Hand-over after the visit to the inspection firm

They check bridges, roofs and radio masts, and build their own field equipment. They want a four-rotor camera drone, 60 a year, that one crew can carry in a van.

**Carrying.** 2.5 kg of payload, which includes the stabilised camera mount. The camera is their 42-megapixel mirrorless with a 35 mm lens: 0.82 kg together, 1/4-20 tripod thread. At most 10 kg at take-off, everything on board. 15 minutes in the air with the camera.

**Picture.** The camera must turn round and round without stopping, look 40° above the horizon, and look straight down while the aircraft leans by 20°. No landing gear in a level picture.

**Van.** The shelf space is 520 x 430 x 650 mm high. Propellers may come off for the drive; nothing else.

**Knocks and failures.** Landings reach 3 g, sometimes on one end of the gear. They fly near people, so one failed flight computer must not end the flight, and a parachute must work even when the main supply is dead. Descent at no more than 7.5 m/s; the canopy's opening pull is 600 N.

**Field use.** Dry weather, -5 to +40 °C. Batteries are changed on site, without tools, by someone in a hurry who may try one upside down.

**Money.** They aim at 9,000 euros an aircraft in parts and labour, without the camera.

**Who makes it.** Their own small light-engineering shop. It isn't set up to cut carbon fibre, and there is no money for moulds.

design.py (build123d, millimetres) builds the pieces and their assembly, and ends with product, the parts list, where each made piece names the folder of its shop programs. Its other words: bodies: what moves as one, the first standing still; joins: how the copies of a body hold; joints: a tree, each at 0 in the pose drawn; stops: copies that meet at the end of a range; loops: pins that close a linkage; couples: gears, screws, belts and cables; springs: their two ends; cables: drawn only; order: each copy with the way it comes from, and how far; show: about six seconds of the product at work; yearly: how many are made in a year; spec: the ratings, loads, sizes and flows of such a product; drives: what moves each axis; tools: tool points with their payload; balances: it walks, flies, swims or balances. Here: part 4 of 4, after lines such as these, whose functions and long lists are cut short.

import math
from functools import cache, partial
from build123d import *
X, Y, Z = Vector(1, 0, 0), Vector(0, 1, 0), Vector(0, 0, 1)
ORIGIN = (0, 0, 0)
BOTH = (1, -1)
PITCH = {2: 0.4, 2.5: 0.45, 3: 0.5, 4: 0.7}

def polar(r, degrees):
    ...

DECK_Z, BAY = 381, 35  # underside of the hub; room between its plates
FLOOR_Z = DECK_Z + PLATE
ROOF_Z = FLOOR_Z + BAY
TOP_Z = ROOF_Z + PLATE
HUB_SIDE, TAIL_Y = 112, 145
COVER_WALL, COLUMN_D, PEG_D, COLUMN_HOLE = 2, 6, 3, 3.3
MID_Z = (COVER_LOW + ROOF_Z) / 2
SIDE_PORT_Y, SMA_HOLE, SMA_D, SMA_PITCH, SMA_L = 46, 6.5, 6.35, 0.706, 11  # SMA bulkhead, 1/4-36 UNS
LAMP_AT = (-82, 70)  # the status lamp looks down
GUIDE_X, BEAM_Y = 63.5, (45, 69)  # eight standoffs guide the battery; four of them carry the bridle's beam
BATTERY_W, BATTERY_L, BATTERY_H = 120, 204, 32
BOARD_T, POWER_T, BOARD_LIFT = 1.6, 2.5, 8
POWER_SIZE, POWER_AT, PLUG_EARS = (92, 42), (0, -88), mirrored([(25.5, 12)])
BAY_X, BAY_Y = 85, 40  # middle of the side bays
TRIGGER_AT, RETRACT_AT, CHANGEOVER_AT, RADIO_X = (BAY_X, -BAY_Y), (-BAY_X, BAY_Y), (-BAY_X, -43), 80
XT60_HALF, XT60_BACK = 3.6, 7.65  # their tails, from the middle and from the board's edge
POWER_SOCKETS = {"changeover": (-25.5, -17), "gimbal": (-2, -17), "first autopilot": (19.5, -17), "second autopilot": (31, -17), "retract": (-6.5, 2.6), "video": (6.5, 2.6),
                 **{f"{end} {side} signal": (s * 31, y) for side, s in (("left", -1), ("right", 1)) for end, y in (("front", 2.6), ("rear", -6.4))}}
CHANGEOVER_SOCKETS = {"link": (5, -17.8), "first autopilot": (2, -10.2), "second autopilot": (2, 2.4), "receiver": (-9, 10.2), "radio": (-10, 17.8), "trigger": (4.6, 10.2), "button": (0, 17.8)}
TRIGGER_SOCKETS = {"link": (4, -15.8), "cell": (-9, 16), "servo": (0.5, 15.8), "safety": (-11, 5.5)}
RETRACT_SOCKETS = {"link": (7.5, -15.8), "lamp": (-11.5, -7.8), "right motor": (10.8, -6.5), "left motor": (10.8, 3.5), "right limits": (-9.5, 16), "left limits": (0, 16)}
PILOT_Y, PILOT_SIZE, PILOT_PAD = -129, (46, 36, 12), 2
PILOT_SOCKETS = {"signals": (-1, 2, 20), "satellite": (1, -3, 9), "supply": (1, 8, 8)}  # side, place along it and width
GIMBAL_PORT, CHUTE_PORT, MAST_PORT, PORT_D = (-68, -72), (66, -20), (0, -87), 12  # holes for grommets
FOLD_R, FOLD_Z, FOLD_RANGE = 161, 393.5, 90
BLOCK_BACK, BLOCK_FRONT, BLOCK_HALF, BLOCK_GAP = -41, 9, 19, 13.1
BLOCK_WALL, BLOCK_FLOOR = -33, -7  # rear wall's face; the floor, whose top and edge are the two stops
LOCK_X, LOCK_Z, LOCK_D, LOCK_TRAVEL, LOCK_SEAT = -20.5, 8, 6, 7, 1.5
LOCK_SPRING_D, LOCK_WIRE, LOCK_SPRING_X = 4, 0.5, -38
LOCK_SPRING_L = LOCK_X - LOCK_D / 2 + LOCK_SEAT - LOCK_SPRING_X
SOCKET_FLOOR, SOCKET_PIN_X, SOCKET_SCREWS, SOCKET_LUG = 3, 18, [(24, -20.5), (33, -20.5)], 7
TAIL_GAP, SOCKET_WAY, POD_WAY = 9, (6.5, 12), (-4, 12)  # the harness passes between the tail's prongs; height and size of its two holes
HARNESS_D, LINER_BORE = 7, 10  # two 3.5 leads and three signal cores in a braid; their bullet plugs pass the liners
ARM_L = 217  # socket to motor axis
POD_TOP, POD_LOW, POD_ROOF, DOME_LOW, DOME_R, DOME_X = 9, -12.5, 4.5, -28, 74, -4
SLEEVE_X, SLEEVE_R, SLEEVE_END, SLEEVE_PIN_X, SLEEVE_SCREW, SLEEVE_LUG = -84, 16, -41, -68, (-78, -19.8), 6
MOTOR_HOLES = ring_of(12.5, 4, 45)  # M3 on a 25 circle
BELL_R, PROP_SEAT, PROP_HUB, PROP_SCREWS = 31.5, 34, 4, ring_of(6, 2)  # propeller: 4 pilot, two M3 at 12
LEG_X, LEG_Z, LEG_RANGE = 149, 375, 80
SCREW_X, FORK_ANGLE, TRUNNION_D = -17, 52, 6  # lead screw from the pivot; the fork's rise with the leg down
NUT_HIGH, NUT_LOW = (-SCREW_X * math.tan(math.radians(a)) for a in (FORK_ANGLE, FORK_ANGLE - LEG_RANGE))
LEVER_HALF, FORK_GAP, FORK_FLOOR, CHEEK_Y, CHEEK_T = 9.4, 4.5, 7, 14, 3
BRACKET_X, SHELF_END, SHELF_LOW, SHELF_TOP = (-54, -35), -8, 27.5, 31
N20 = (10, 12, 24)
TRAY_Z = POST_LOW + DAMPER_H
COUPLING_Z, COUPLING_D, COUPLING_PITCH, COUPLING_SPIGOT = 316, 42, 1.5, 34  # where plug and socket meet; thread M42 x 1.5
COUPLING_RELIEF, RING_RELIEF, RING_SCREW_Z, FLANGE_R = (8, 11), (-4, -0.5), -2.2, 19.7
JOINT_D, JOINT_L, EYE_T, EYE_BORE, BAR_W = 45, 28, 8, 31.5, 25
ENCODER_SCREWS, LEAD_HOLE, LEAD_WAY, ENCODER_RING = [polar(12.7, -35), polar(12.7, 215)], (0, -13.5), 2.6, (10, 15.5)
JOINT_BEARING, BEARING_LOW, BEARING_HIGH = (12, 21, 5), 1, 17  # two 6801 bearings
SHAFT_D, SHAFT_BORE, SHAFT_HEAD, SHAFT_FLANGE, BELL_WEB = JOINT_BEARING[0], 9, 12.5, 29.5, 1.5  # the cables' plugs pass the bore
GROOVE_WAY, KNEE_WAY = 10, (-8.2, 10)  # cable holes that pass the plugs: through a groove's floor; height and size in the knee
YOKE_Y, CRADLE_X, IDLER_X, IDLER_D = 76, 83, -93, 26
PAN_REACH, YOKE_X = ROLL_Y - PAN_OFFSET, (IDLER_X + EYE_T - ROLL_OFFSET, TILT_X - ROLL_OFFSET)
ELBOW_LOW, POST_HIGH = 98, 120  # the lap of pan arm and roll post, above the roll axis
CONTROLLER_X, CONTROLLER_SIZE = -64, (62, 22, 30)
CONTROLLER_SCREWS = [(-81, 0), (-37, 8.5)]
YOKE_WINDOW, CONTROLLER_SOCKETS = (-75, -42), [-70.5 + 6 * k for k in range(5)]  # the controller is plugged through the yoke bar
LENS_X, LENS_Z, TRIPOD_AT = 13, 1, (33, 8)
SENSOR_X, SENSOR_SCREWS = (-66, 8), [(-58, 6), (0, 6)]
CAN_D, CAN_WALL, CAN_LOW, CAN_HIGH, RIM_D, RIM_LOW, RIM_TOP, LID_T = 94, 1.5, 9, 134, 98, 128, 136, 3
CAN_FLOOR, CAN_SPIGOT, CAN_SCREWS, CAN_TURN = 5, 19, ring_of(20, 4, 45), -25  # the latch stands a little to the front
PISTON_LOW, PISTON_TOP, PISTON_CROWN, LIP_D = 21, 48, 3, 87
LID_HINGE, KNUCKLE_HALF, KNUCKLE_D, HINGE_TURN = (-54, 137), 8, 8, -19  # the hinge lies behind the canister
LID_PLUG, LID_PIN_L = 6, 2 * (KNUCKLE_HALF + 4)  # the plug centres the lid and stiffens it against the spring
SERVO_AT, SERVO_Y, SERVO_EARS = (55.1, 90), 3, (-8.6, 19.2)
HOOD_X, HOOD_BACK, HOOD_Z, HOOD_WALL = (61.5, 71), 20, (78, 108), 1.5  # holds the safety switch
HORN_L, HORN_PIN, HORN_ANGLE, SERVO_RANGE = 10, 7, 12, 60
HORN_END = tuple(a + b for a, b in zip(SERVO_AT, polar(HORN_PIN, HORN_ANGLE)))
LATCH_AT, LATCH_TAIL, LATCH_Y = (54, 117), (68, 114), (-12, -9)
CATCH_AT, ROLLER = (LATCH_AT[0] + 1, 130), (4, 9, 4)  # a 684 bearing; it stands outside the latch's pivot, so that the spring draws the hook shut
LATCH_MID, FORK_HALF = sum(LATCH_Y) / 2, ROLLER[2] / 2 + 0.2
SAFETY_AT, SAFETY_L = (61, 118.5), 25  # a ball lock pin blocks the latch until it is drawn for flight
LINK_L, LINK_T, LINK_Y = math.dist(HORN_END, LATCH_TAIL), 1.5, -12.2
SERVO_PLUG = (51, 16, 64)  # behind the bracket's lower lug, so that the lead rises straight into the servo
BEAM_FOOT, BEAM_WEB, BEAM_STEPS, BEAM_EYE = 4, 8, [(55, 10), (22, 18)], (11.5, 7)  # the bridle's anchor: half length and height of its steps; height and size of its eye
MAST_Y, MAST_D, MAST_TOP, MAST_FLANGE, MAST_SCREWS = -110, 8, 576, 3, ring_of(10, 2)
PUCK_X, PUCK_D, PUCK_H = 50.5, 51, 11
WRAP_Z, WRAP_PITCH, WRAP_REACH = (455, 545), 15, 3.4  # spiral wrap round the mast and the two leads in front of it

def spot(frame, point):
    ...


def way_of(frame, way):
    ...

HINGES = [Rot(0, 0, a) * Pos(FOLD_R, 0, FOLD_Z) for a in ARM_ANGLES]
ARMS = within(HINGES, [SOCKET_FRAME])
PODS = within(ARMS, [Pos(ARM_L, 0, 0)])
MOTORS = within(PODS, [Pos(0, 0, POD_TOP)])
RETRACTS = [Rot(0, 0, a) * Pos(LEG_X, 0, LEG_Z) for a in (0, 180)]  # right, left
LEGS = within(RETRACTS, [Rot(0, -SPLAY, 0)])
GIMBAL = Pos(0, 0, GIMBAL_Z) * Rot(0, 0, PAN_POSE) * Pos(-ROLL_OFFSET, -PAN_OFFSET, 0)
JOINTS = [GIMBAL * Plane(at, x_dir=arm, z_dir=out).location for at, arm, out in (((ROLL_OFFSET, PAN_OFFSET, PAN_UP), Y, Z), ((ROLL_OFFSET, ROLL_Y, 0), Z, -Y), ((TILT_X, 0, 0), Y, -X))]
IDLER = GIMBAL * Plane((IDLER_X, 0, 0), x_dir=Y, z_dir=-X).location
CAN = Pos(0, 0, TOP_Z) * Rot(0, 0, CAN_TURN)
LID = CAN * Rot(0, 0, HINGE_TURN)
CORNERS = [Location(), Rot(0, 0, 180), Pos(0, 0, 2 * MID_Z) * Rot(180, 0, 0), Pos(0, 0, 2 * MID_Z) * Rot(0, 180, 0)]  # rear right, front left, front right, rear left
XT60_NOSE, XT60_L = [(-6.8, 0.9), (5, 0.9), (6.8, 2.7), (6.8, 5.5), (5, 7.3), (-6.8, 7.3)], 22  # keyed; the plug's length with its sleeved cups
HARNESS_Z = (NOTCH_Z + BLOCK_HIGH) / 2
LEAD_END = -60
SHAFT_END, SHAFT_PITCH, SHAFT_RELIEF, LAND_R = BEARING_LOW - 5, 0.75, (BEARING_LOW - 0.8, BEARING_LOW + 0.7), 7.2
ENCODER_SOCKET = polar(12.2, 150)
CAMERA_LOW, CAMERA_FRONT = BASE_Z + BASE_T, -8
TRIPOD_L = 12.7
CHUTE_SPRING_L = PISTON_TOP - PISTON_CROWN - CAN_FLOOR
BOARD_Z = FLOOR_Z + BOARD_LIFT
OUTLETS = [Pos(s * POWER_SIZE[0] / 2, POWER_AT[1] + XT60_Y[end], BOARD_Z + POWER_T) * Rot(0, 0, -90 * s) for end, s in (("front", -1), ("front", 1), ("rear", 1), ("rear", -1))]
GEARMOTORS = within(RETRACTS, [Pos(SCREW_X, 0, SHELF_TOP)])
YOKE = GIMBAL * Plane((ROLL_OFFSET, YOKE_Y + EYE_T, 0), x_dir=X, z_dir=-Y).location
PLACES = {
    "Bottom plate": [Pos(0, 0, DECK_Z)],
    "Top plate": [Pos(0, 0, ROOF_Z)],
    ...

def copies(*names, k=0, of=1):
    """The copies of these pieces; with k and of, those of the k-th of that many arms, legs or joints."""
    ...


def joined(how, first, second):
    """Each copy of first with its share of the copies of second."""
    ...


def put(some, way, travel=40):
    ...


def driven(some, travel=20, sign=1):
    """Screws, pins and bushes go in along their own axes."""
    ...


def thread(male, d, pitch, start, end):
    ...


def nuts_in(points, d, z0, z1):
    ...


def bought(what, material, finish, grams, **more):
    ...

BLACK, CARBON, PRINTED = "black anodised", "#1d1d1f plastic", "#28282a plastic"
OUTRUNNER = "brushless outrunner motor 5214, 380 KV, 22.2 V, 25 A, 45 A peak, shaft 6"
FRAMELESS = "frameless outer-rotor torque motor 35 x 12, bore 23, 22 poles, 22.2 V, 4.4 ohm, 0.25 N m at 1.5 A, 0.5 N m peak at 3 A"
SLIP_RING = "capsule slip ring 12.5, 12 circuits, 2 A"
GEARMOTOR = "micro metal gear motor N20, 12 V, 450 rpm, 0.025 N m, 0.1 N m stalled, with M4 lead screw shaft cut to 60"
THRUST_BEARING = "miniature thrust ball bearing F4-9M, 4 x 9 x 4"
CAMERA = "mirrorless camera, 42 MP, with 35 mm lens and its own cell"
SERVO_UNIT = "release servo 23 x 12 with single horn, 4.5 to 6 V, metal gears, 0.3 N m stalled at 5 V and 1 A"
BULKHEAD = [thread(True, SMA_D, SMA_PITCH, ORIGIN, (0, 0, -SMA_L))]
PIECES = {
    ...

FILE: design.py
    **{name: {"bought": what} for name, what in {
        "Door insert": "INSERT M3x4", "Canister insert": "INSERT M3x4", "Fold washer": "ISO7089 M3", "Tee nut": "ISO10511 M3", "Mast nut": "ISO10511 M3", "Nut magnet": "MAGNET 2x2",
        "Coupling dowel": "ISO2338 3x24", "Idler pin": "ISO2338 6x24", "Catch pin": "ISO2338 4x16", "Servo screw": "TAPPING 2.2x9.5",
        "Cover screw": "TAPPING 2.9x9.5", "Thrust nut": "ISO4035 M4", "Ring screw": "ISO4026 M3x5", "Stop screw": "TAPPING 2.9x9.5",
        "Catch roller outer": "BEARING 684", "Catch roller inner": "BEARING 684",
        "Joint bearing outer": "BEARING 6801", "Joint bearing inner": "BEARING 6801", "Idler bearing outer": "BEARING 686", "Idler bearing inner": "BEARING 686"}.items()},
    "Fold bush": bought("flanged plain bush 5 x 7 x 5, flange 11, plastic", "filled pa6 with solid lubricant", "dark grey plastic", 0.22),
    "Leg bush": bought("flanged plain bush 8 x 10 x 7.5, flange 15, plastic", "filled pa6 with solid lubricant", "dark grey plastic", 0.45),
    "Leg washer": bought("large washer ISO7093 M4, 12 x 1, stainless steel", "stainless steel", "stainless steel", 0.78),
    "Cheek dowel": bought("hardened dowel pin 4 m6 x 35, stainless steel C1, ISO 8734", "hardened stainless steel", "stainless steel", 3.4),
    "Standoff": bought("aluminium round spacer M3 x 35, threaded, outside 6", "aluminium", BLACK, 2.1, threads=nuts_in([(0, 0)], 3, 0, BAY)),
    "Board spacer": bought("aluminium round spacer M3 x 8, threaded, outside 6", "aluminium", BLACK, 0.5, threads=nuts_in([(0, 0)], 3, 0, BOARD_LIFT)),
    "Door screw": bought("knurled thumb screw M3 x 8, with collar and locking patch, head 12 x 7.5", "aluminium", BLACK, 1.3, threads=[thread(True, 3, 0.5, ORIGIN, (0, 0, -8))]),
    "Cradle knob": bought("knurled thumb screw M4 x 10, with collar and locking patch, head 16 x 9.5", "aluminium", BLACK, 3, threads=[thread(True, 4, 0.7, ORIGIN, (0, 0, -10))]),
    "Tripod screw": bought("tripod wing screw 1/4-20 x 1/2", "steel", "blackened steel", 8, threads=[thread(True, 6.35, 1.27, ORIGIN, (0, 0, -TRIPOD_L))]),
    "Tripod washer": bought("wide washer 6.6 x 25 x 2", "aluminium", BLACK, 2.5),
    "Safety pin": bought("ball lock pin 3 x 25 with pull ring", "stainless steel", "stainless steel", 3.4),
    "Eyelet": bought("flanged eyelet for a 7 mm hole, flange 13", "pa6", "black plastic", 0.2),
    "Servo plug": bought("in-line servo plug and socket, 3 poles, 2 A", "pa6", "black plastic", 1),
    "Spiral wrap": bought("spiral wrap band 9, 90 long", "polyethylene", "black plastic", 2.2, flexible=True),
    "Arm pin": bought("slotted spring pin ISO 8752 3 x 32", "spring steel", "blackened steel", 1.1),
    "Collar pin": bought("slotted spring pin ISO 8752 3 x 26", "spring steel", "steel", 0.9),
    "Tee pin": bought("slotted spring pin ISO 8752 3 x 26", "spring steel", "blackened steel", 0.9),
    "Roll stop": bought("slotted spring pin ISO 8752 4 x 40", "spring steel", "blackened steel", 2.5),
    "Tilt stop": bought("slotted spring pin ISO 8752 3 x 16", "spring steel", "steel", 0.55),
    "Lid pin": bought("slotted spring pin ISO 8752 3 x 24", "spring steel", "steel", 0.85),
    "Latch pin": bought("round head grooved pin ISO 8746 3 x 16", "stainless steel", "stainless steel", 1.1),
    "Link pin": bought("round head grooved pin ISO 8746 2 x 4", "stainless steel", "stainless steel", 0.15),
    "Skid plug": bought("ribbed tube plug 16, rubber", "rubber", "black rubber", 1.3),
    "Damper": bought("silicone damper ball 16 x 17, necks 8", "silicone", "black rubber", 2),
    "Battery": bought("hard case lithium polymer battery 6S, keyed, high-energy cells, 22.2 V, 16 Ah, 10 C, 20 C for 10 s, with 250 A fuse, protection board, current gauge and thermistor", "lithium polymer cells in a plastic case", "dark grey plastic", 1650),
    "Battery plug": bought("blade connector with screw ears, anti-spark, three blades a pole, 200 A", "copper in pa6", "black plastic", 25),
    "Power socket": bought("right-angle board socket XT60PW, 60 A", "brass in pa6", "yellow plastic", 3.5),
    "Power plug": bought("cable plug XT60, 60 A", "brass in pa6", "yellow plastic", 3.5),
    "Battery pad": bought("self-adhesive soft polyurethane foam pad 40 x 10 x 4, 20 kPa at a quarter's squeeze, with a slip skin", "foam", "black rubber", 0.3),
    "Door pad": bought("self-adhesive foam pad 10 x 24 x 3", "foam", "black rubber", 0.1),
    "Grommet": bought("rubber grommet for a 12 mm hole, 12 x 8, 2 mm panel", "rubber", "black rubber", 0.75),
    **{name: bought(f"smooth polyamide tube 12 x 10, {length} long", "pa12", "black plastic", grams) for name, length, grams in (("Socket sleeve", 23, 0.8), ("Pod sleeve", 5, 0.17))},
    **{name: bought(f"silicone sleeve {size}", "silicone", "black rubber", grams) for name, size, grams in (("Knee sleeve", "9 x 10 x 13", 0.22), ("Groove sleeve", "9 x 10 x 3", 0.05), ("Pilot sleeve", "10 x 12.5 x 6", 0.3))},
    "Lead sleeve": bought("insulating sleeve 2 x 2.6, 5.6 long", "silicone", "black rubber", 0.02),
    "Harness grip": bought("slit rubber cable insert 14 x 11.5 x 8, for a 7 mm cable", "rubber", "black rubber", 1.2),
    "Autopilot pad": bought("self-adhesive damping pad 40 x 30 x 2", "foam", "grey rubber", 0.8),
    "Autopilot": bought("autopilot 5 V 2 W with inertial sensors, barometer, memory card and heartbeat output", "plastic case", "black plastic", 32),
    "Data radio": bought("data link radio 2.4 GHz, 5 V 1.5 W", "aluminium case", "grey anodised", 24),
    "Video transmitter": bought("video transmitter 5.8 GHz, 12 V 3 W", "aluminium case", "grey anodised", 28),
    "Control receiver": bought("radio control receiver 2.4 GHz, 5 V 0.3 W", "plastic case", "black plastic", 8),
    "Backup cell": bought("rechargeable lithium pouch cell 602535, 3.7 V, 0.5 Ah, 5 C, with protection board and thermistor", "lithium polymer", "aluminium", 11),
    "Video antenna": bought("mushroom antenna 5.8 GHz with SMA bulkhead", "plastic", "dark grey plastic", 14, threads=BULKHEAD),
    "Whip antenna": bought("whip antenna 2.4 GHz with SMA bulkhead", "plastic", "black plastic", 9, threads=BULKHEAD),
    "Stub antenna": bought("stub antenna 2.4 GHz with SMA bulkhead", "plastic", "black plastic", 5, threads=BULKHEAD),
    "Arming button": bought("latching push button 1/4-36, 28 V 1 A", "plastic", "black plastic", 3, threads=[thread(True, SMA_D, SMA_PITCH, (0, 0, -COVER_WALL), (0, 0, 3))]),
    "Safety switch": bought("sealed two-pole slide switch 12.7 x 6.9, 2 A, lever 4", "plastic", "black plastic", 1),
    "Gimbal plug": bought("miniature round plug, 12 poles, 2 A, 9 x 8", "pa6", "black plastic", 0.8),
    "Gimbal socket": bought("miniature round socket, 12 poles, 2 A, 14 x 14", "pa6", "black plastic", 2.4),
    "Status lamp": bought("panel LED lamp 1/4-36, 5 V 0.1 W", "plastic", "black plastic", 1.5, threads=BULKHEAD),
    "Panel nut": bought("panel nut 1/4-36", "brass", "nickel", 0.4, threads=[thread(False, SMA_D, SMA_PITCH, ORIGIN, (0, 0, 1.8))]),
    "Satellite antenna": bought("satellite receiver with compass, 5 V 0.3 W, 51 x 11", "plastic", "#2c2c2e plastic", 26),
    "Speed controller": bought("brushless speed controller 6S 60 A with heat sink and bullet plugs", "aluminium and epoxy", BLACK, 34),
    "Thermal pad": bought("thermal pad 44 x 24 x 0.5", "silicone", "grey rubber", 1.2),
    "Arm lamp": bought("LED position lamp 12 V 1 W", "polycarbonate", "#3c3c40 plastic", 2.5),
    "Motor base": bought(OUTRUNNER, "aluminium 7075", BLACK, 26, threads=nuts_in(MOTOR_HOLES, 3, 0, 6)),
    "Motor stator": bought(OUTRUNNER, "laminated silicon steel", "steel", 88),
    "Motor windings": bought(OUTRUNNER, "copper", "copper", 52),
    "Motor bearing": bought(OUTRUNNER, "bearing steel", "steel", 2.5),
    "Motor bell": bought(OUTRUNNER, "aluminium 7075", BLACK, 36, threads=nuts_in(PROP_SCREWS, 3, PROP_SEAT, PROP_SEAT - 6)),
    "Motor magnets": bought(OUTRUNNER, "steel ring with neodymium magnets", "nickel", 48),
    "Motor shaft": bought(OUTRUNNER, "steel", "steel", 8),
    "Propeller CCW": bought("carbon propeller 17.5 x 6, anticlockwise", "carbon fibre", "#55565a plastic", 32),
    "Propeller CW": bought("carbon propeller 17.5 x 6, clockwise", "carbon fibre", "#55565a plastic", 32),
    "Retract motor": bought(GEARMOTOR, "steel and brass", "steel", 10),
    "Lead screw": bought(GEARMOTOR, "steel", "steel", 4.5, threads=[thread(True, 4, 0.7, ORIGIN, (0, 0, LEAD_END))]),
    "Thrust race": bought(THRUST_BEARING, "bearing steel", "steel", 0.7),
    "Thrust washer": bought(THRUST_BEARING, "bearing steel", "steel", 0.4),
    "Limit switch": bought("sealed Hall limit switch 5 V, 14 x 7 x 3.5", "plastic", "black plastic", 0.8),
    "Slip ring": bought(SLIP_RING, "plastic with gold contacts", "black plastic", 6),
    "Slip rotor": bought(SLIP_RING, "plastic with gold contacts", "black plastic", 1),
    "Joint stator": bought(FRAMELESS, "laminated silicon steel", "steel", 30),
    "Joint windings": bought(FRAMELESS, "copper", "copper", 19),
    "Joint magnets": bought(FRAMELESS, "steel ring with neodymium magnets", "nickel", 21),
    "Encoder magnet": bought("ring magnet 19 x 14 x 5, N45, magnetised across", "neodymium", "nickel", 4.9),
    "Gimbal controller": bought("three-axis brushless gimbal controller 22.2 V, 3 x 1.5 A, 3 A peak, supply current limit, encoder inputs", "aluminium case", "grey anodised", 75, threads=nuts_in([(x - CONTROLLER_X, y) for x, y in CONTROLLER_SCREWS], 3, 0, -6)),
    "Camera unit": bought("camera interface 5 V 1 W with inertial sensor, trigger and video converter", "aluminium case", BLACK, 45),
    "Camera": bought(CAMERA, "magnesium", "#18181a plastic", 625, threads=[thread(False, 6.35, 1.27, (*TRIPOD_AT, CAMERA_LOW), (*TRIPOD_AT, CAMERA_LOW + 6.5))]),
    "Lens": bought(CAMERA, "aluminium and glass", BLACK, 190),
    "Lens glass": bought(CAMERA, "glass", "#10141c plastic", 1.2),
    "Canopy": bought("parachute canopy 4 m2 with lines, packed in a stiff deployment sleeve 85 x 82 with a grooved foot", "nylon fabric", "orange fabric", 230),
    "Servo case": bought(SERVO_UNIT, "pa6, glass-filled", "black plastic", 12.7),
    "Servo horn": bought(SERVO_UNIT, "pom", "white plastic", 1),
}
for name, planned in {"Coupling socket": thread(True, COUPLING_D, COUPLING_PITCH, ORIGIN, (0, 0, COUPLING_RELIEF[0])), "Lock ring": thread(False, COUPLING_D, COUPLING_PITCH, (0, 0, RING_RELIEF[1]), (0, 0, 9)),
                      "Joint shaft": thread(True, SHAFT_D, SHAFT_PITCH, (0, 0, SHAFT_END), (0, 0, SHAFT_RELIEF[0])), "Magnet nut": thread(False, SHAFT_D, SHAFT_PITCH, (0, 0, SHAFT_END - 0.8), (0, 0, BEARING_LOW))}.items():
    PIECES[name]["threads"] = [planned]

ARM_NAMES, LEG_NAMES = ("front left", "front right", "rear right", "rear left"), ("right", "left")
PROPELLERS = ["Propeller CCW-1", "Propeller CW-1", "Propeller CCW-2", "Propeller CW-2"]
FIXED_MOTOR, TURNING_MOTOR = ("Motor base", "Motor stator", "Motor windings", "Motor bearing"), ("Motor bell", "Motor magnets", "Motor shaft")
STATOR_SIDE = ("Joint housing", "Joint stator", "Joint windings", "Joint bearing outer", "Lead sleeve", "Encoder board", "Encoder screw", "Housing screw", "Joint cap", "Joint cap screw")
BELL_SIDE = ("Joint bell", "Joint magnets", "Joint shaft", "Joint bearing inner", "Bearing spacer", "Magnet nut", "Encoder magnet", "Bell screw")

BODIES = {
    "frame": copies("Bottom plate"),
    "pan link": copies(*STATOR_SIDE, k=0, of=3) + copies(*STATOR_SIDE, k=1, of=3) + copies("Pan arm", "Knee sleeve", "Roll post", "Elbow screw", "Slip rotor", "Slip ring driver"),
    "yoke": copies(*BELL_SIDE, k=1, of=3) + copies(*STATOR_SIDE, k=2, of=3)
    + copies("Yoke bar", "Roll stop", "Groove sleeve", "Tilt arm", "Idler arm", "Yoke screw", "Idler barrel", "Idler screw", "Idler bearing outer", "Gimbal controller", "Controller screw"),
    "cradle": copies(*BELL_SIDE, k=2, of=3) + copies("Drive side", "Pilot sleeve", "Idler side", "Idler pin", "Tilt stop", "Idler bearing inner", "Cradle base", "Base screw", "Side screw", "Camera unit", "Unit screw", "Camera", "Lens", "Lens glass",
                                                     "Tripod washer", "Tripod screw", "Left bracket", "Right bracket", "Lens bridge", "Bridge screw", "Cradle knob"),
    "horn": ["Servo horn-1", "Link pin-1"],
    "link": ["Latch link-1"],
    "latch": ["Latch-1", "Link pin-2"],
    "lid": copies("Canister lid", "Catch pin", "Catch roller inner"),
    "roller": copies("Catch roller outer"),
    "safety pin": copies("Safety pin"),
    "piston": ["Piston-1", "Canopy-1"],
}


def joint(name, kind, on, moves, frame, at, axis, **more):
    return {"name": name, "type": kind, "on": on, "moves": moves, "at": spot(frame, at), "axis": way_of(frame, axis), **more}


def on_can(point, y=0):
    return point[0], y, point[1]


LID_RANGE, PISTON_UP, PISTON_DOWN = 270, CAN_HIGH - PISTON_TOP, CAN_SPIGOT - PISTON_LOW
AXES = [
    joint("pan", "hinge", "frame", "pan link", JOINTS[0], (0, 0, JOINT_L / 2), Z),
    joint("roll", "hinge", "pan link", "yoke", JOINTS[1], (0, 0, JOINT_L / 2), Z, range=[-45, 45]),
    joint("tilt", "hinge", "yoke", "cradle", JOINTS[2], (0, 0, JOINT_L / 2), -Z, range=[-45, 125]),
    joint("safety pin", "slide", "frame", "safety pin", CAN, on_can(SAFETY_AT), Y, range=[0, SAFETY_L], loose=True),
    joint("release", "hinge", "frame", "horn", CAN, on_can(SERVO_AT, -7), Y, range=[0, SERVO_RANGE], after={"safety pin": SAFETY_L}),
    joint("link", "hinge", "horn", "link", CAN, on_can(HORN_END, LINK_Y), Y),
    joint("latch", "hinge", "frame", "latch", CAN, on_can(LATCH_AT, LATCH_MID), Y),
    joint("lid", "hinge", "frame", "lid", LID, on_can(LID_HINGE), -Y, range=[0, LID_RANGE], after={"safety pin": SAFETY_L, "release": SERVO_RANGE}, holds_by=["Latch-1", "Catch roller outer-1"]),
    joint("roller", "hinge", "lid", "roller", CAN, on_can(CATCH_AT, LATCH_MID), Y),
    joint("piston", "slide", "frame", "piston", CAN, (0, 0, PISTON_TOP), Z, range=[PISTON_DOWN, PISTON_UP], after={"safety pin": SAFETY_L, "release": SERVO_RANGE, "lid": LID_RANGE}, holds_by=["Canopy-1", "Canister lid-1"]),
]
STOPS = [{"joint": "lid", "at": LID_RANGE, "between": ["Canister lid-1", "Canister rim-1"]}, {"joint": "piston", "at": PISTON_UP, "between": ["Piston-1", "Canister rim-1"]},
         {"joint": "piston", "at": PISTON_DOWN, "between": ["Piston-1", "Canister base-1"]}]
LOOPS = [{"between": ["link", "latch"], "at": spot(CAN, on_can(LATCH_TAIL, LINK_Y)), "axis": way_of(CAN, Y)}]
COUPLES = []
SPRINGS = [{"copy": "Ejector spring-1", "from": ["frame", spot(CAN, (0, 0, CAN_FLOOR))], "to": ["piston", spot(CAN, (0, 0, CAN_FLOOR + CHUTE_SPRING_L))]}]
DRIVES = [{"joint": name, "by": [f"Joint stator-{k + 1}", f"Joint magnets-{k + 1}"], "rated": 0.25, "peak": 0.5, "speed": 300, "brake": False} for k, name in enumerate(("pan", "roll", "tilt"))]
DRIVES.append({"joint": "release", "by": ["Servo case-1", "Servo horn-1"], "rated": 0.1, "peak": 0.3, "speed": 460, "brake": False})

for k, side in enumerate(ARM_NAMES):
    n, arm, lock = k + 1, f"{side} arm", f"{side} lock"
    BODIES[arm] = copies("Arm socket", "Fold bush", "Socket sleeve", "Pod sleeve", "Arm tube", "Arm pin", "Clamp screw", "Motor mount", "Motor screw", "Thermal pad", "Speed controller", "Heat sink screw", "Arm lamp", "Pod cover", "Pod screw", *FIXED_MOTOR, k=k, of=4)
    BODIES[f"{side} rotor"] = copies(*TURNING_MOTOR, "Propeller washer", "Propeller screw", k=k, of=4) + [PROPELLERS[k]]
    BODIES[lock] = copies("Lock bar", "Lock knob", "Knob screw", k=k, of=4)
    AXES += [joint(lock, "slide", "frame", lock, HINGES[k], (LOCK_X, 0, LOCK_Z), -X, range=[0, LOCK_TRAVEL]),
             joint(f"{side} fold", "hinge", "frame", arm, HINGES[k], ORIGIN, Y, range=[0, FOLD_RANGE], after={lock: LOCK_TRAVEL}, holds_by=[f"Lock bar-{n}", f"Arm socket-{n}"]),
             joint(f"{side} rotor", "hinge", arm, f"{side} rotor", MOTORS[k], (0, 0, 13), Z * (-1) ** k)]
    STOPS += [{"joint": f"{side} fold", "at": at, "between": [f"Arm socket-{n}", f"Hinge block-{n}"]} for at in (0, FOLD_RANGE)]
    STOPS += [{"joint": lock, "at": at, "between": [f"Lock bar-{n}", f"Hinge block-{n}"]} for at in (0, LOCK_TRAVEL)]
    SPRINGS.append({"copy": f"Lock spring-{n}", "from": ["frame", spot(HINGES[k], (LOCK_SPRING_X, 0, LOCK_Z))], "to": [lock, spot(HINGES[k], (LOCK_SPRING_X + LOCK_SPRING_L, 0, LOCK_Z))]})
    DRIVES.append({"joint": f"{side} rotor", "by": [f"Motor stator-{n}", f"Motor magnets-{n}"], "rated": 0.6, "peak": 1.1, "speed": 42000, "brake": False})

for k, side in enumerate(LEG_NAMES):
    n, leg, nut, shaft = k + 1, f"{side} leg", f"{side} nut", f"{side} lead screw"
    BODIES[leg] = copies("Leg lever", "Leg bush", "Leg collar", "Collar screw", "Leg tube", "Collar pin", "Skid tee", "Tee pin", "Tee screw", "Tee nut", "Skid tube", "Skid foam", "Skid plug", k=k, of=2)
    BODIES[nut] = copies("Lead nut", "Nut magnet", k=k, of=2)
    BODIES[shaft] = copies("Lead screw", "Thrust washer", "Thrust nut", k=k, of=2)
    AXES += [joint(leg, "hinge", "frame", leg, RETRACTS[k], ORIGIN, -Y, range=[0, LEG_RANGE], lifted=True),
             joint(nut, "slide", "frame", nut, RETRACTS[k], (SCREW_X, 0, NUT_HIGH), -Z),
             joint(shaft, "hinge", "frame", shaft, GEARMOTORS[k], ORIGIN, Z)]
    LOOPS.append({"type": "slot", "between": [leg, nut], "at": spot(RETRACTS[k], (SCREW_X, 0, NUT_HIGH)), "axis": way_of(RETRACTS[k], Y), "along": way_of(RETRACTS[k], Vector(SCREW_X, 0, NUT_HIGH).normalized())})
    COUPLES.append({"follows": shaft, "drive": nut, "ratio": 360 / PITCH[4], "between": [f"Lead screw-{n}", f"Lead nut-{n}"]})
    DRIVES.append({"joint": leg, "by": [f"Retract motor-{n}", f"Lead screw-{n}"], "rated": 0.95, "peak": 3, "speed": 13, "brake": False})

JOINS = [
    *joined("press", "Tail cover", "Door insert"), *joined("solder", "Power board", "Battery plug"), *joined("solder", "Power board", "Power socket"), *joined("press", "Power socket", "Power plug"),
    *joined("glue", "Data radio", "Control receiver"), *joined("glue", "Top plate", "Battery pad"), *joined("glue", "Battery door", "Door pad"),
    *[["Bottom plate-1", copy, "glue"] for copy in ("Autopilot pad-1", *copies("Data radio", "Video transmitter", "Backup cell"))],
    *joined("glue", "Autopilot pad", "Autopilot"), ["Autopilot-1", "Autopilot pad-2", "glue"],
    *joined("press", "Arm socket", "Fold bush"), *joined("clamp", "Arm socket", "Arm tube"), *joined("clamp", "Motor mount", "Arm tube"),
    *[[f"{name}-{k + 1}", f"Arm pin-{2 * k + i + 1}", "press"] for k in range(4) for i, name in enumerate(("Arm socket", "Motor mount"))],
    *joined("glue", "Motor mount", "Arm lamp"), *joined("glue", "Hinge block", "Harness grip"),
    *joined("press", "Leg bracket", "Cheek dowel"), *joined("press", "Leg lever", "Leg bush"), *joined("glue", "Leg collar", "Leg tube"), *joined("press", "Leg collar", "Collar pin"), *joined("clamp", "Skid tee", "Leg tube"), *joined("glue", "Skid tee", "Skid tube"),
    *joined("glue", "Skid tube", "Skid foam"), *joined("press", "Skid tube", "Skid plug"), *joined("glue", "Lead nut", "Nut magnet"),
    *joined("press", "Coupling plug", "Coupling dowel"), *joined("glue", "Coupling plug", "Slip ring"),
    *joined("glue", "Joint housing", "Joint stator"), *joined("press", "Joint housing", "Joint bearing outer"), *joined("glue", "Joint bell", "Joint magnets"), *joined("press", "Joint bell", "Joint shaft"),
    *joined("press", "Joint shaft", "Joint bearing inner"), *joined("glue", "Magnet nut", "Encoder magnet"), *joined("glue", "Joint housing", "Lead sleeve"),
    *joined("press", "Idler barrel", "Idler bearing outer"), *joined("press", "Idler side", "Idler pin"), *joined("press", "Idler pin", "Idler bearing inner"),
    *joined("press", "Canister base", "Canister insert"), *[["Canister tube-1", copy, "glue"] for copy in copies("Canister base", "Canister rim", "Servo bracket", "Eyelet")],
    *joined("rests", "Piston", "Canopy"), *joined("press", "Canister rim", "Lid pin"), *joined("glue", "Canister lid", "Catch pin"), *joined("press", "Catch pin", "Catch roller inner"), *joined("press", "Servo bracket", "Latch pin"),
    ["Servo horn-1", "Link pin-1", "press"], ["Latch-1", "Link pin-2", "press"],
    *joined("glue", "Arm socket", "Socket sleeve"), *joined("glue", "Motor mount", "Pod sleeve"), *joined("glue", "Pan arm", "Knee sleeve"), *joined("glue", "Drive side", "Pilot sleeve"),
    *joined("glue", "Tilt arm", "Groove sleeve"), *joined("glue", "Coupling socket", "Gimbal socket"), ["Joint cap-1", "Slip ring driver-1", "glue"],
    *joined("press", "Skid tee", "Tee pin"), *joined("press", "Yoke bar", "Roll stop"), *joined("press", "Idler side", "Tilt stop"), *joined("glue", "Slip ring", "Gimbal plug"), *joined("glue", "Servo bracket", "Safety switch"),
    *joined("glue", "Lead screw", "Thrust nut"), *joined("glue", "Mast tube", "Mast socket"), *joined("tie", "Mast tube", "Spiral wrap"), *joined("glue", "Antenna plate", "Satellite antenna"),
]


def group(name, first, *steps):
    return {"group": name, "steps": [{"put": first}, *steps]}


def arm_steps(k):
    own = lambda *names: copies(*names, k=k, of=4)
    out, up = way_of(ARMS[k], X), way_of(ARMS[k], Z)
    down, name = [-v for v in up], f"{ARM_NAMES[k]} arm"
    return [
        put(own("Hinge block"), Z), *driven(own("Block screw")), put(own("Lock spring"), way_of(HINGES[k], X), 50), *driven(own("Lock bar"), 45), *driven(own("Lock knob")), *driven(own("Knob screw")),
        group(name, own("Arm socket"), *driven(own("Fold bush")), put(own("Socket sleeve"), out, 70), put(own("Arm tube"), out), put(own("Motor mount"), out), put(own("Pod sleeve"), out, 8), *driven(own("Arm pin"), 40), *driven(own("Clamp screw")),
              put(own(*FIXED_MOTOR, *TURNING_MOTOR), up), *driven(own("Motor screw")), put(own("Thermal pad"), down), put(own("Speed controller"), down), *driven(own("Heat sink screw")),
              put(own("Arm lamp"), down), put(own("Pod cover"), down), *driven(own("Pod screw"))),
        put([f"@{name}"], way_of(HINGES[k], X), 50), *driven(own("Fold pin"), 45), *driven(own("Fold washer")), *driven(own("Fold screw")),
        put(own("Harness grip"), Z), put(own("Power plug"), way_of(OUTLETS[k], Y), 8),
    ]


def leg_steps(k):
    own = lambda *names: copies(*names, k=k, of=2)
    down, back, side = way_of(LEGS[k], -Z), way_of(RETRACTS[k], Y), LEG_NAMES[k]
    front, cheeks, screws, nuts = [-v for v in back], own("Leg cheek"), own("Cheek screw"), own("Thrust nut")
    return [
        group(f"{side} leg", own("Leg lever"), *driven(own("Leg bush")), put(own("Leg collar"), down), *driven(own("Collar screw"), 40), put(own("Leg tube"), down), *driven(own("Collar pin"), 30), put(own("Skid tee"), down),
              *driven(own("Tee pin"), 30), *driven(own("Tee screw")), *driven(own("Tee nut")), put(own("Skid tube"), back, 240), *driven(own("Skid plug")), *driven(own("Skid foam"), 110)),
        group(f"{side} nut", own("Lead nut"), *driven(own("Nut magnet"))),
        group(f"{side} bracket", own("Leg bracket"), *driven(own("Cheek dowel"), 40), put(cheeks[:1], back), *driven(screws[:3])),
        group(f"{side} retract", [f"@{side} leg"], put([f"@{side} nut"], way_of(RETRACTS[k], Vector(SCREW_X, 0, NUT_HIGH).normalized()), 20), put([f"@{side} bracket"], back), put(cheeks[1:], front), *driven(screws[3:]),
              *driven(own("Leg pin"), 40), *driven(own("Leg washer")), *driven(own("Leg screw")),
              put(own("Retract motor", "Lead screw"), Z, 65), put(own("Motor cap"), Z), *driven(own("Motor cap screw")), put(nuts[:1], -Z, 14), put(own("Thrust block"), -Z, 12), *driven(own("Thrust screw")),
              put(own("Thrust race", "Thrust washer"), -Z, 10), put(nuts[1:], -Z, 6), *driven(own("Limit switch")), *driven(own("Switch screw"))),
        put([f"@{side} retract"], way_of(RETRACTS[k], X), 60), *driven(own("Bracket screw")),
    ]


def joint_steps(k, name):
    own = lambda *names: copies(*names, k=k, of=3)
    out, back = way_of(JOINTS[k], Z), way_of(JOINTS[k], -Z)
    outer, inner = own("Joint bearing outer"), own("Joint bearing inner")
    return [
        group(f"{name} bell", own("Joint bell"), put(own("Joint shaft"), back), put(own("Joint magnets"), back)),
        group(f"{name} joint", own("Joint housing"), put(own("Lead sleeve"), back), put([outer[1], inner[1]], out), put(own("Joint stator", "Joint windings"), out), put([f"@{name} bell"], out), put(own("Bearing spacer"), back), put([outer[0], inner[0]], back),
              put(own("Magnet nut"), back), put(own("Encoder magnet"), back), put(own("Encoder board"), back), *driven(own("Encoder screw")),
              put(copies(("Pan arm", "Roll post", "Tilt arm")[k]), back), *driven(own("Housing screw"))),
    ]


def cover_steps(k):
    unit = ("Video antenna", "Whip antenna", "Arming button", "Stub antenna")[k]
    return [group(f"{unit} cover", [f"Side cover-{k + 1}"], *driven(copies(unit), 14, -1 if k == 2 else 1), *driven([f"Panel nut-{k + 1}"], 12)),
            put([f"@{unit} cover"], way_of(CORNERS[k], Vector(2, 1).normalized()), 25)]


def one(name, way, travel=40, frame=Location()):
    return put(copies(name), way_of(frame, way), travel)


def screwed(*names, travel=20):
    return [step for name in names for step in driven(copies(name), travel)]


ORDER = [
    {"put": ["Bottom plate-1"]}, put(["Grommet-1"], Z), one("Gimbal post", -Z), *screwed("Post screw"), one("Standoff", Z), *screwed("Standoff screw"), one("Board spacer", Z), *screwed("Spacer screw"),
    one("Battery stop", Z), *screwed("Stop screw", "Status lamp"), *driven(["Panel nut-5"]),
    group("power", copies("Power board"), one("Battery plug", Z), one("Power socket", Z)), put(["@power"], Z), *screwed("Plug screw"), *driven(copies("Board screw")[:2]),
    *[step for k in (2, 3, 0, 1) for step in arm_steps(k)],
    put(copies("Changeover board", "Trigger board", "Retract board"), Z), *driven(copies("Board screw")[2:]), *[step for k in range(2) for step in leg_steps(k)],
    *[put([f"{name}-{n}"], Z) for n in (1, 2) for name in ("Autopilot pad", "Autopilot")], put(copies("Data radio", "Video transmitter", "Backup cell"), Z), one("Control receiver", Z),
    one("Tail cover", Z), *screwed("Door insert", travel=8),
    group("lid", copies("Canister lid"), put(copies("Catch roller outer", "Catch roller inner"), way_of(CAN, X), 15), one("Catch pin", -Y, 20, CAN)),
    group("parachute", copies("Canister base"), *screwed("Canister insert"), one("Canister tube", Z), *screwed("Eyelet"), one("Ejector spring", Z, 140), one("Piston", Z, 120), one("Canister rim", Z), one("Canopy", Z, 100), put(["@lid"], Z),
          *screwed("Lid pin", travel=30), one("Servo bracket", X, 30, CAN), one("Safety switch", -Z, 32), put(copies("Servo case", "Servo horn"), way_of(CAN, -Y)), *screwed("Servo screw"),
          one("Latch", X, 20, CAN), *screwed("Latch pin"), one("Latch link", -Y, 20, CAN), *screwed("Link pin"), *screwed("Safety pin", travel=30), one("Servo plug", X, 20, CAN)),

    group("deck", copies("Top plate"), one("Battery pad", -Z), put(copies("Grommet")[1:], Z), put(["@parachute"], Z), *screwed("Canister screw"),
          put(["Mast socket-1"], Z), *screwed("Mast foot screw"), put(copies("Mast nut", k=0, of=2), -Z), one("Mast tube", Z), {"put": copies("Spiral wrap"), "in_place": "wound"}, put(["Mast socket-2"], Z), one("Antenna plate", Z), *screwed("Mast head screw"),
          put(copies("Mast nut", k=1, of=2), -Z, 8), one("Satellite antenna", Z)),
    put(["@deck"], Z), *screwed("Top screw"), one("Bridle beam", Z), *screwed("Beam screw"), *[step for k in range(4) for step in cover_steps(k)], one("Nose cover", -Y, 55), *screwed("Cover screw"),
    group("damper plate", copies("Gimbal plate"), one("Coupling socket", -Z), *screwed("Socket screw"), one("Gimbal socket", Z), one("Damper", -Z), one("Damper shelf", -Z)), put(["@damper plate"], -Z), *screwed("Shelf screw"),
    *joint_steps(0, "pan"), *joint_steps(1, "roll"), *joint_steps(2, "tilt"),
    group("idler", copies("Idler barrel"), put(copies("Idler bearing outer", "Idler bearing inner"), way_of(IDLER, -Z)), one("Idler arm", -Z, 20, IDLER), *screwed("Idler screw")),
    group("bridge", copies("Lens bridge"), put(copies("Left bracket", "Right bracket"), way_of(GIMBAL, Y)), *screwed("Bridge screw")),
    group("cradle", copies("Cradle base"), one("Drive side", X, 20, GIMBAL), one("Pilot sleeve", -X, 12, GIMBAL), one("Idler side", -X, 20, GIMBAL), *screwed("Base screw", "Side screw", "Idler pin", "Tilt stop"), one("Camera unit", -Z), *screwed("Unit screw")),
    group("gimbal", ["@pan joint"], one("Lock ring", Z), put(copies("Coupling plug"), Z), *driven(copies("Bell screw", k=0, of=3)), one("Coupling dowel", Z), put(copies("Slip ring", "Slip rotor"), Z), one("Gimbal plug", Z), *screwed("Knee sleeve"),
          put(["@roll joint"], way_of(GIMBAL, Y)), *screwed("Elbow screw"), one("Yoke bar", -Y, 20, GIMBAL), *driven(copies("Bell screw", k=1, of=3)), *screwed("Roll stop", travel=45),
          one("Gimbal controller", Y, 20, GIMBAL), *screwed("Controller screw"),
          put(["@tilt joint"], way_of(GIMBAL, X)), *driven(copies("Yoke screw", k=0, of=2)), *screwed("Groove sleeve"), put(["@cradle"], way_of(GIMBAL, -X), 10), *driven(copies("Bell screw", k=2, of=3)),
          put(["@idler"], way_of(GIMBAL, -X)), *driven(copies("Yoke screw", k=1, of=2)), one("Slip ring driver", -Z, 50), *driven(copies("Joint cap"), sign=-1), *screwed("Joint cap screw"),
          put(copies("Camera", "Lens", "Lens glass"), way_of(GIMBAL, -Y), 80), *screwed("Tripod washer", "Tripod screw"), put(["@bridge"], Z, 50), *screwed("Cradle knob")),
    put(["@gimbal"], -Z, 40), *screwed("Ring screw"),
    one("Battery", Y, BATTERY_L + 10), group("door", copies("Battery door"), one("Door pad", -Y)), put(["@door"], Y), *screwed("Door screw"),
    *[step for k in range(4) for step in (*driven([PROPELLERS[k]]), *driven(copies("Propeller washer", k=k, of=4)), *driven(copies("Propeller screw", k=k, of=4)))],
]

WORLD = Location()


def via(body, frame, *points):
    return [(body, Vector(spot(frame, p))) for p in points]


def inside(*points):
    return via("frame", WORLD, *points)


def cable(d, stops, finish="black rubber"):
    steps = [(b[1] - a[1]).normalized() for a, b in zip(stops, stops[1:])]
    ways = [steps[0], *[(a + b).normalized() for a, b in zip(steps, steps[1:])], steps[-1]]
    return {"d": d, "finish": finish, "through": [[body, tuple(at), tuple(way)] for (body, at), way in zip(stops, ways)]}


def wires(d, stops, apart, colours=("red", "black")):
    """Single cores that lie side by side along apart."""
    shifts = [Vector(apart).normalized() * d * (k - (len(colours) - 1) / 2) for k in range(len(colours))]
    return [cable(d, [(body, at + shift) for body, at in stops], f"{colour} rubber") for shift, colour in zip(shifts, colours)]


def plug(board, t, sockets, name, lean=(0, 0), high=4.2):
    """A lead leaves its socket upright, and then leans over."""
    x, y, z = board[0] + sockets[name][0], board[1] + sockets[name][1], BOARD_Z + t + high
    return [(x, y, z), (x + lean[0], y + lean[1], z + 5)]


on_power, on_changeover = partial(plug, POWER_AT, POWER_T, POWER_SOCKETS), partial(plug, CHANGEOVER_AT, BOARD_T, CHANGEOVER_SOCKETS)
on_trigger, on_retract = partial(plug, TRIGGER_AT, BOARD_T, TRIGGER_SOCKETS), partial(plug, RETRACT_AT, BOARD_T, RETRACT_SOCKETS)
ENCODER_PLUG = (-ENCODER_SOCKET[0], ENCODER_SOCKET[1], -8.3)
JOINT_CABLE, LOOM = 2.5, 3  # three phases and six encoder cores; the slip ring's twelve cores


def on_pilot(k, name):
    """A lead leaves its socket sideways."""
    s, y, _ = PILOT_SOCKETS[name]
    return [spot(PLACES["Autopilot"][k], (s * (PILOT_SIZE[0] / 2 + out), y, PILOT_SIZE[2] / 2)) for out in (-3, 4)]


def arm_cables(k):
    arm, s = f"{ARM_NAMES[k]} arm", 1 if k in (1, 2) else -1
    side = lambda *points: [(s * x, y, z) for x, y, z in points]
    cups = [spot(OUTLETS[k], (s * x, XT60_L, 4.1)) for x in (XT60_HALF, -XT60_HALF)]  # the front one, the rear one
    if k < 2:
        leads, braid = [side((72.5, -79, 399.5), (75.5, -79, 406)), side((73.5, -72, 399), (77.5, -74.5, 405.5))], side((78.5, -78.5, 410))
    else:
        leads, braid = [side((73, -93, 397.3), (78.5, -85, 394), (83, -75, 392), (81, -68, 398)), side((72.5, -87, 397.3), (76, -81, 392), (78, -74, 391), (77, -68, 397))], side((78, -63, 406), (73, -48, 411), (72.5, -20, 411), (72, 52, 412))
    hinge = via("frame", HINGES[k], *[(x, 0, HARNESS_Z) for x in (BLOCK_BACK - 3, BLOCK_BACK, BLOCK_WALL)])
    coil = [(32 + 100 * n / 12, *polar(8.5, 90 + 45 * n)) for n in range(13)]  # a turn and a half of slack, which the fold draws on
    harness = via(arm, ARMS[k], *[(x, 0, SOCKET_WAY[0]) for x in (-19, 2, SOCKET_PIN_X)], *coil, (ARM_L + SLEEVE_PIN_X, 0, -6), *[(ARM_L - x, 0, POD_WAY[0]) for x in (55, 45, 20)])
    return [*[cable(3.5, inside(cup, *lead, braid[0]), f"{colour} rubber") for cup, lead, colour in zip(cups, leads, ("black", "red")[::s])], cable(HARNESS_D, inside(*braid) + hinge + harness),
            cable(2, inside(*on_power(f"{ARM_NAMES[k]} signal", (s * 2, 0)), *side((48, -82, 408), (66, -73, 409)), braid[0]), "grey rubber"),
            *wires(2, via(arm, PODS[k], (-20, 0, 0), (-24, 0, 0.3), (-26.3, 0, 3), (-26, 0, 7), (-25.5, 0, POD_TOP + 3)), way_of(PODS[k], Y), ("red", "black", "grey")),
            *wires(1, via(arm, PODS[k], (26, 0, -2), (29, 0, -2)), way_of(PODS[k], Y))]


def leg_cables(k):
    s, z, tags = BOTH[k], SHELF_TOP + 7, SHELF_TOP + N20[2] + 1.3
    over = lambda y: [] if k else [(-78 - y, -30, 415.5), (-68 - y, -62 - y, 416), (-50, -68 - y, 416), (50, -68 - y, 416), (68 + y, -62 - y, 416), (80 + y, -32, 415.5), (82 + y, -8, 415)]  # round the battery's front
    reach = lambda what, y: inside(*on_retract(f"{LEG_NAMES[k]} {what}", (0, -2)), (-80 - 4 * k - y, 22, 409), *over(y))
    out = lambda y: via("frame", RETRACTS[k], (BRACKET_X[0] - 7, y, z + 1), (BRACKET_X[0], y, z), (BRACKET_X[1], y, z))
    cheek = CHEEK_Y + CHEEK_T
    switches = [(-30, s * 3, z), (-28, s * (cheek - 1.5), z - 1), (-28, s * (cheek + 2.5), SHELF_TOP), (-27.5, s * (cheek + 2.5), NUT_HIGH + 2)]
    return [*wires(1, reach("motor", 0) + out(-s * 1.1) + via("frame", RETRACTS[k], (-29, 0, z + 4), (-27.5, 0, tags - 4), (-24, 0, tags), (SCREW_X - 2.5, 0, tags)), Y),
            cable(2, reach("limits", 3) + out(s * 1.1) + via("frame", RETRACTS[k], *switches)),
            cable(1.5, via("frame", RETRACTS[k], (SCREW_X, s * (cheek + 2), NUT_HIGH - 3.5), (SCREW_X, s * (cheek + 2), NUT_LOW + 3.5)))]


def out_of_shaft(y):
    """From a joint's shaft under its cap, and on into the arm's groove."""
    return [(0, y, 0), (1, y, -5), (7, y, -8.6), (13, y, -7.4), (20, y, -5.6)]


def into_socket(k, y, z):
    """Along the yoke's groove, and through its window into the controller's k-th socket."""
    x = CONTROLLER_SOCKETS[k]
    return via("yoke", YOKE, (YOKE_WINDOW[1] + 8, y, z), (x + 6, y, z + 1 + (4 - k) / 2), (x + 0.5, y, 3), (x, y, -3))


def roll_run(k, y):
    """Through the roll shaft to the controller."""
    return via("pan link", JOINTS[1], (0, y, JOINT_L - 6)) + via("yoke", YOKE, (0, y, 1), (-3, y, 4.6), (-12, y, 5)) + into_socket(k, y, 5)


def round_knee(y):
    """From the pan arm's groove, down the roll post and into its shaft."""
    return (via("pan link", JOINTS[0], (50, y, -5.8), *[(x, y, KNEE_WAY[0]) for x in (PAN_REACH - 16, PAN_REACH - 8, PAN_REACH)], (PAN_REACH + 7, y, -16))
            + via("pan link", JOINTS[1], (POST_HIGH - 8, y, -5.8), (POST_HIGH - 16, y, -5.8), *out_of_shaft(y)[::-1]))


def along_yoke(k, y):
    """From the controller to the tilt eye."""
    end = YOKE_X[1]
    return (into_socket(k, y, 8)[::-1] + via("yoke", YOKE, *[(x, y, 7) for x in (0, end - 36, end - 24)], (end - 10, y, 13))
            + via("yoke", JOINTS[2], (YOKE_Y - 6, -y, 0), (YOKE_Y - 9, -y, -4.8), (YOKE_Y - 18, -y, -6), (28, -y, -6)))


def from_encoder(y):
    return [ENCODER_PLUG, (ENCODER_PLUG[0] + 1.5, 3.5, -10.2), (14, y + 0.4, -7.8), (20, y, -5.6)]


def stator_leads(k, body):
    return cable(1.7, via(body, JOINTS[k], (*LEAD_HOLE, 5), (*LEAD_HOLE, -1), (1.5, -13, -5.5), (8, -9, -7.5), (14, -3, -6)), "red rubber")


# Rails. Battery: 22.2 V, 160 A for good and 320 A for 10 s, through the 200 A blade plug; hover takes 54 A, all drives at their peak 186 A. Its gauge and a divider tell the autopilots its state.
#   22.2 V, 4 x 45 A peak: a 60 A speed controller in each pod, by an XT60 and the arm harness (with its signal and lamp cores), which ends in bullet plugs; three leads go on to the motor, two to the lamp.
#   22.2 V, 3 A peak, behind a 4 A fuse of its own: the gimbal controller, over three 1 A contacts a pole and the slip ring. It limits its draw to that: all three joints at their rating, or one at its peak.
#   12 V, 3 A: retract board (2 A peak, by a 3 A plug); video transmitter and arm lamps (0.6 A, behind a resetting fuse).
#   5 V, 2 x 3 A, from two converters: one autopilot and one satellite antenna each. Diodes on the changeover board join both for its logic, and for data radio, control receiver and trigger board, each behind a resetting fuse.
#   5 V, 1 A, on the trigger board, from the aircraft or else stepped up from the backup cell: its controller, gyro, accelerometer and barometer, and the release servo. The safety switch breaks the cell's and the servo's supply.
#   Changeover board: the first autopilot's outputs pass while its heartbeat lasts, else the second's. The receiver's line goes to both, and to the trigger board.
#   Gimbal controller: three bridges of 1.5 A, 3 A peak, each with one cable to its joint's windings and encoder board; one more to the camera unit and the camera. The video core goes on to the transmitter.
#   Retract board: two bridges of 3.6 A, limited to 1 A, for the gear motors; four inputs for the limit switches; the status lamp. The lead screws lock themselves, so there are no brakes.
#   Stop: the changeover board holds the motor signals low while the arming button's contact is open, or while the trigger board drives the stop line: on a radio command, excess tilt or a fall.
#   A dead trigger board stops nothing, and the autopilot's own pulse still works the servo. The autopilots arm only when the trigger board reports its cell and the servo's supply good.
CABLES = [
    *[c for k in range(4) for c in arm_cables(k)], *[c for k in range(2) for c in leg_cables(k)],
    # autopilots: a supply and a signal cable each
    cable(2, inside(*on_power("first autopilot", (2, -2)), (30, -112, 401), (32, -118, 394), *on_pilot(0, "supply")[::-1]), "grey rubber"),
    cable(2, inside(*on_power("second autopilot", (1, -2)), (33, -115, 405), *on_pilot(1, "supply")[::-1]), "grey rubber"),
    cable(3.5, inside(*on_pilot(0, "signals"), (-35, -121, 396), (-42, -108, 407), (-58, -84, 411), (-72, -60, 409), *on_changeover("first autopilot", (2, -1))[::-1]), "grey rubber"),
    cable(3.5, inside(*on_pilot(1, "signals"), (-34, -119, 408), (-40, -104, 412), (-56, -80, 414), (-68, -58, 413), (-76, -45, 408), *on_changeover("second autopilot", (2, -1))[::-1]), "grey rubber"),
    # side bays
    cable(3, inside(*on_power("changeover", (-2, 1)), (-42, -96, 405), (-58, -80, 405), (-70, -67, 406), *on_changeover("link", (2, -1))[::-1]), "grey rubber"),
    cable(2.5, inside(*on_changeover("trigger", (2, -1)), (-70, -44, 404), (-65, -62, 404), (-52, -68, 408), (52, -68, 408), (68, -64, 406), (80, -60, 405), *on_trigger("link", (-2, -1))[::-1]), "grey rubber"),
    *wires(1, inside(*on_changeover("button", (2, -1)), (-69, -38, 407), (-64, -62, 408), (-52, -68, 411), (52, -68, 411), (72, -62, 410), (94, -48, 404), (HUB_SIDE - SMA_L, -SIDE_PORT_Y, MID_Z)), Z),
    *wires(1, inside(*on_changeover("radio", (2, 2)), (-88, -18, 401), (-RADIO_X - 4.5, -16, FLOOR_Z + 12), (-RADIO_X - 4.5, -16, FLOOR_Z + 7)), X, ("red", "grey", "black")),
    *wires(1, inside(*on_changeover("receiver", (1, 2)), (-90, -18, 408), (-RADIO_X - 5, -7, 408), (-RADIO_X - 4.5, -5, FLOOR_Z + 17)), X, ("red", "grey", "black")),
    *wires(1.5, inside(*on_power("retract", (-2, 1), 9), (-30, -76, 411), (-54, -67, 404), (-68, -58, 403), (-69, -20, 404), (-68, 12, 403), *on_retract("link", (2, -2), 9)[::-1]), Z, ("red", "grey", "black")),
    *wires(1.2, inside(*on_power("video", (2, 1)), (30, -76, 408), (56, -68, 403), (68, -58, 403), (70, -16, 404), (77, 12, 403), (BAY_X - 4.5, 22, 401), (BAY_X - 4.5, 24, FLOOR_Z + 10)), Z),
    *wires(1.2, inside((RADIO_X, -12, FLOOR_Z + 6), (RADIO_X - 1, -14, 399), *on_trigger("cell", (1, 4), 8)[::-1]), X),
    *wires(1, inside((*LAMP_AT, DECK_Z + SMA_L), (-84, 66, 402), (-92, 46, 404), *on_retract("lamp", (0.5, 2))[::-1]), X),
    # aerial leads: video transmitter, data radio, control receiver
    cable(2, inside((HUB_SIDE - SMA_L, SIDE_PORT_Y, MID_Z), (95, SIDE_PORT_Y - 2, MID_Z + 1), (91, 30, 403), (BAY_X + 4.5, 24, 399), (BAY_X + 4.5, 24, FLOOR_Z + 10))),
    cable(2, inside((SMA_L - HUB_SIDE, -SIDE_PORT_Y, MID_Z), (-95, 2 - SIDE_PORT_Y, MID_Z + 3), (-86, -30, 407), (-77, -19, 403), (4.5 - RADIO_X, -16, FLOOR_Z + 12), (4.5 - RADIO_X, -16, FLOOR_Z + 7))),
    cable(2, inside((SMA_L - HUB_SIDE, SIDE_PORT_Y, MID_Z), (-95, SIDE_PORT_Y - 2, MID_Z + 3), (-84, 22, 407), (-77, 0, 408), (4.5 - RADIO_X, -5, 405), (4.5 - RADIO_X, -5, FLOOR_Z + 17))),
    # canister: the release servo, and the safety switch
    cable(3.5, inside(*on_trigger("servo", (-2, 0.5)), (70, -21, 407), *[(CHUTE_PORT[0] - 1.5, CHUTE_PORT[1], z) for z in (ROOF_Z - 3, TOP_Z + 3)])
          + via("frame", CAN, (59, 6, 20), *[(*SERVO_PLUG[:2], SERVO_PLUG[2] + z) for z in (-22, -9.5, 9.5)], (*SERVO_PLUG[:2], SERVO_AT[1] - 6))),
    cable(2.5, inside(*on_trigger("safety", (-1, 2), 8), (70, -25, 410), *[(CHUTE_PORT[0] + 1.8, CHUTE_PORT[1], z) for z in (ROOF_Z - 3, TOP_Z + 6)], (66, -17, 455))
          + via("frame", CAN, (66.3, 14, 65), (66.3, 14.5, HOOD_Z[0] + 4), (66.3, 14.5, HOOD_Z[1] - 15))),
    # satellite antennas: one to each autopilot
    *[cable(3, inside((s * PUCK_X, MAST_Y - 28, 583.5), (s * (PUCK_X - 6), MAST_Y - 37, 582.5), (s * 28, MAST_Y - 32, 578), (s * 8, MAST_Y - 18, 569), (s * 2, MAST_Y - 7.5, 557),
                      *[(s * 1.5, MAST_Y - 5.35, z) for z in (WRAP_Z[1] + 2, WRAP_Z[1] - 4, WRAP_Z[0] + 4, WRAP_Z[0] - 2)], (s * 6, MAST_Y - 3, 445), (s * 7, MAST_Y + 7, 439), (s * 3, MAST_PORT[1] - 3, 431),
                      *[(s * 1.8, MAST_PORT[1], z) for z in (TOP_Z + 2, ROOF_Z - 2)], (8 + s * 2, -93, 409), (28 + s * 2, -106, 410), (37, -122 + k * 3, 398 + k * 9), (34, -130, 392 + k * 13), *on_pilot(k, "satellite")[::-1]))
      for k, s in enumerate(BOTH)],
    # gimbal: hub to slip ring, slip ring to controller, controller to each joint and to the camera
    cable(5, inside(*on_power("gimbal", (-2, 2)), (-20, -98, 408), (-48, -84, 408), (-62, -70, 405), (-70, -66, 396), (*GIMBAL_PORT, FLOOR_Z + 3), (*GIMBAL_PORT, DECK_Z - 3), (-66, -58, 365), (-58, -36, 365), (-43, -18, 372),
                    (-26, -8, 376), (-9, -3, 366), (0, 0, TRAY_Z + 14), (0, 0, COUPLING_Z + 29))),
    cable(1.2, inside((*GIMBAL_PORT, FLOOR_Z + 5), (-63, -66, 399), (-48, -66, 405), (48, -66, 405), (68, -62, 405), (76, -44, 407), (77, -10, 405), (80, 14, 403), (BAY_X - 3, 24, 399), (BAY_X - 3, 24, FLOOR_Z + 10))),  # its video core
    cable(LOOM, via("pan link", JOINTS[0], (0, 0, JOINT_L + 2), *out_of_shaft(0)[:3], (13, -0.8, -7.4), (20, -1.5, -5.6)) + round_knee(-1.5) + roll_run(4, -1.5)),
    cable(JOINT_CABLE, via("pan link", JOINTS[0], *from_encoder(1.5)) + round_knee(1.5) + roll_run(3, 1.5)),
    cable(JOINT_CABLE, via("pan link", JOINTS[1], ENCODER_PLUG, (7.5, 4.5, -10.3), (0.5, 1.5, -8.5), (-2.4, 0, -3), (-2.5, 0, 4), (-2.5, 0, JOINT_L - 6)) + via("yoke", YOKE, (0, 2.5, 1.5), (-3, 2, 6.5), (-12, 0, 7.2)) + into_socket(2, 0, 7.2)),
    cable(JOINT_CABLE, along_yoke(1, -2.6) + via("yoke", JOINTS[2], *from_encoder(2.4)[::-1])),
    cable(JOINT_CABLE, along_yoke(0, 2.6) + via("yoke", JOINTS[2], *out_of_shaft(-1)[::-1], (0, 0, JOINT_L - 4))
          + via("cradle", GIMBAL, (CRADLE_X - 6, 0, 0), (CRADLE_X - 13, 0, -3), (CRADLE_X - 15, -10, -16), (CRADLE_X - 18, -17, -36), (48, -16.5, -43), (SENSOR_X[1] + 6, -11, -45), (SENSOR_X[1], -8, -46))),
    *[stator_leads(k, body) for k, body in enumerate(("pan link", "pan link", "yoke"))],
    cable(2, via("cradle", GIMBAL, (SENSOR_X[0], 8, -46), (-75, 13, -46), (-81, 24, -38), (-79, 25, -27), (-70, 18, -22), (-63, 14, -22))),
    # bridle: from the canopy, out under the lid and down to the beam's eye
    cable(2, via("frame", LID, (0, 38.5, RIM_TOP - LID_PLUG), (0, 41.5, RIM_TOP - 0.2), (0, 46, RIM_TOP + 0.2), (0, 49.5, RIM_TOP), (0, 51.5, RIM_TOP - 4), (-2, 51, 115), (-14, 49, 85), (-27, 44, 55))
          + inside((2, 66, TOP_Z + 30), (0, 67, TOP_Z + 16), *[(0, sum(BEAM_Y) / 2 + s * BEAM_WEB / 2, TOP_Z + BEAM_EYE[0] + 2) for s in BOTH]), "dark grey rubber"),
]

product = {
    "name": "Inspection quadrotor with camera gimbal and parachute",
    "yearly": 60,
    "balances": True,
    "pieces": PIECES,
    "bodies": BODIES,
    "joins": JOINS,
    "joints": AXES,
    "stops": STOPS,
    "loops": LOOPS,
    "couples": COUPLES,
    "springs": SPRINGS,
    "drives": DRIVES,
    "tools": [{"on": "Camera-1", "at": spot(GIMBAL, ORIGIN), "payload_kg": 0.5}],  # of the 2.5 kg, gimbal and camera take 2
    "cables": CABLES,
    "order": ORDER,
    "show": [
        {"move": {"safety pin": SAFETY_L}, "seconds": 0.4},
        {"move": {f"{side} rotor": 720 for side in ARM_NAMES}, "seconds": 0.8, "steady": True},
        {"move": {**{f"{side} rotor": 1800 for side in ARM_NAMES}, **{f"{side} leg": LEG_RANGE for side in LEG_NAMES}}, "seconds": 1.2, "steady": True},
        {"move": {**{f"{side} rotor": 2880 for side in ARM_NAMES}, "pan": 150, "tilt": 80}, "seconds": 1.2, "steady": True},
        {"move": {**{f"{side} rotor": 3600 for side in ARM_NAMES}, "pan": 300, "tilt": 20, "roll": 30}, "seconds": 0.8, "steady": True},
        {"move": {**{f"{side} rotor": 4680 for side in ARM_NAMES}, **{f"{side} leg": 0 for side in LEG_NAMES}, "pan": 360, "tilt": 0, "roll": 0}, "seconds": 1.2, "steady": True},
        {"move": {"release": SERVO_RANGE}, "seconds": 0.4},
        {"move": {"lid": LID_RANGE}, "seconds": 0.3},
        {"move": {"piston": PISTON_UP}, "seconds": 0.4},
    ],
    "spec": {
        "grams": 8500,
        "volts": 22.2, "watts": 1200, "run_hours": 0.25,
        "loads": [{"on": "Motor mount-1", "newtons": 45, "way": way_of(PODS[0], Z), "at": spot(MOTORS[0], ORIGIN)},  # full thrust
                  {"on": "Leg bracket-1", "newtons": 130, "way": [0, 0, -1]},  # a landing at 3 g
                  {"on": "Bridle beam-1", "newtons": 600, "way": [0, 0, 1], "at": [0, sum(BEAM_Y) / 2, TOP_Z + BEAM_STEPS[1][1]]}],  # the canopy opens at 7 g
    },
}
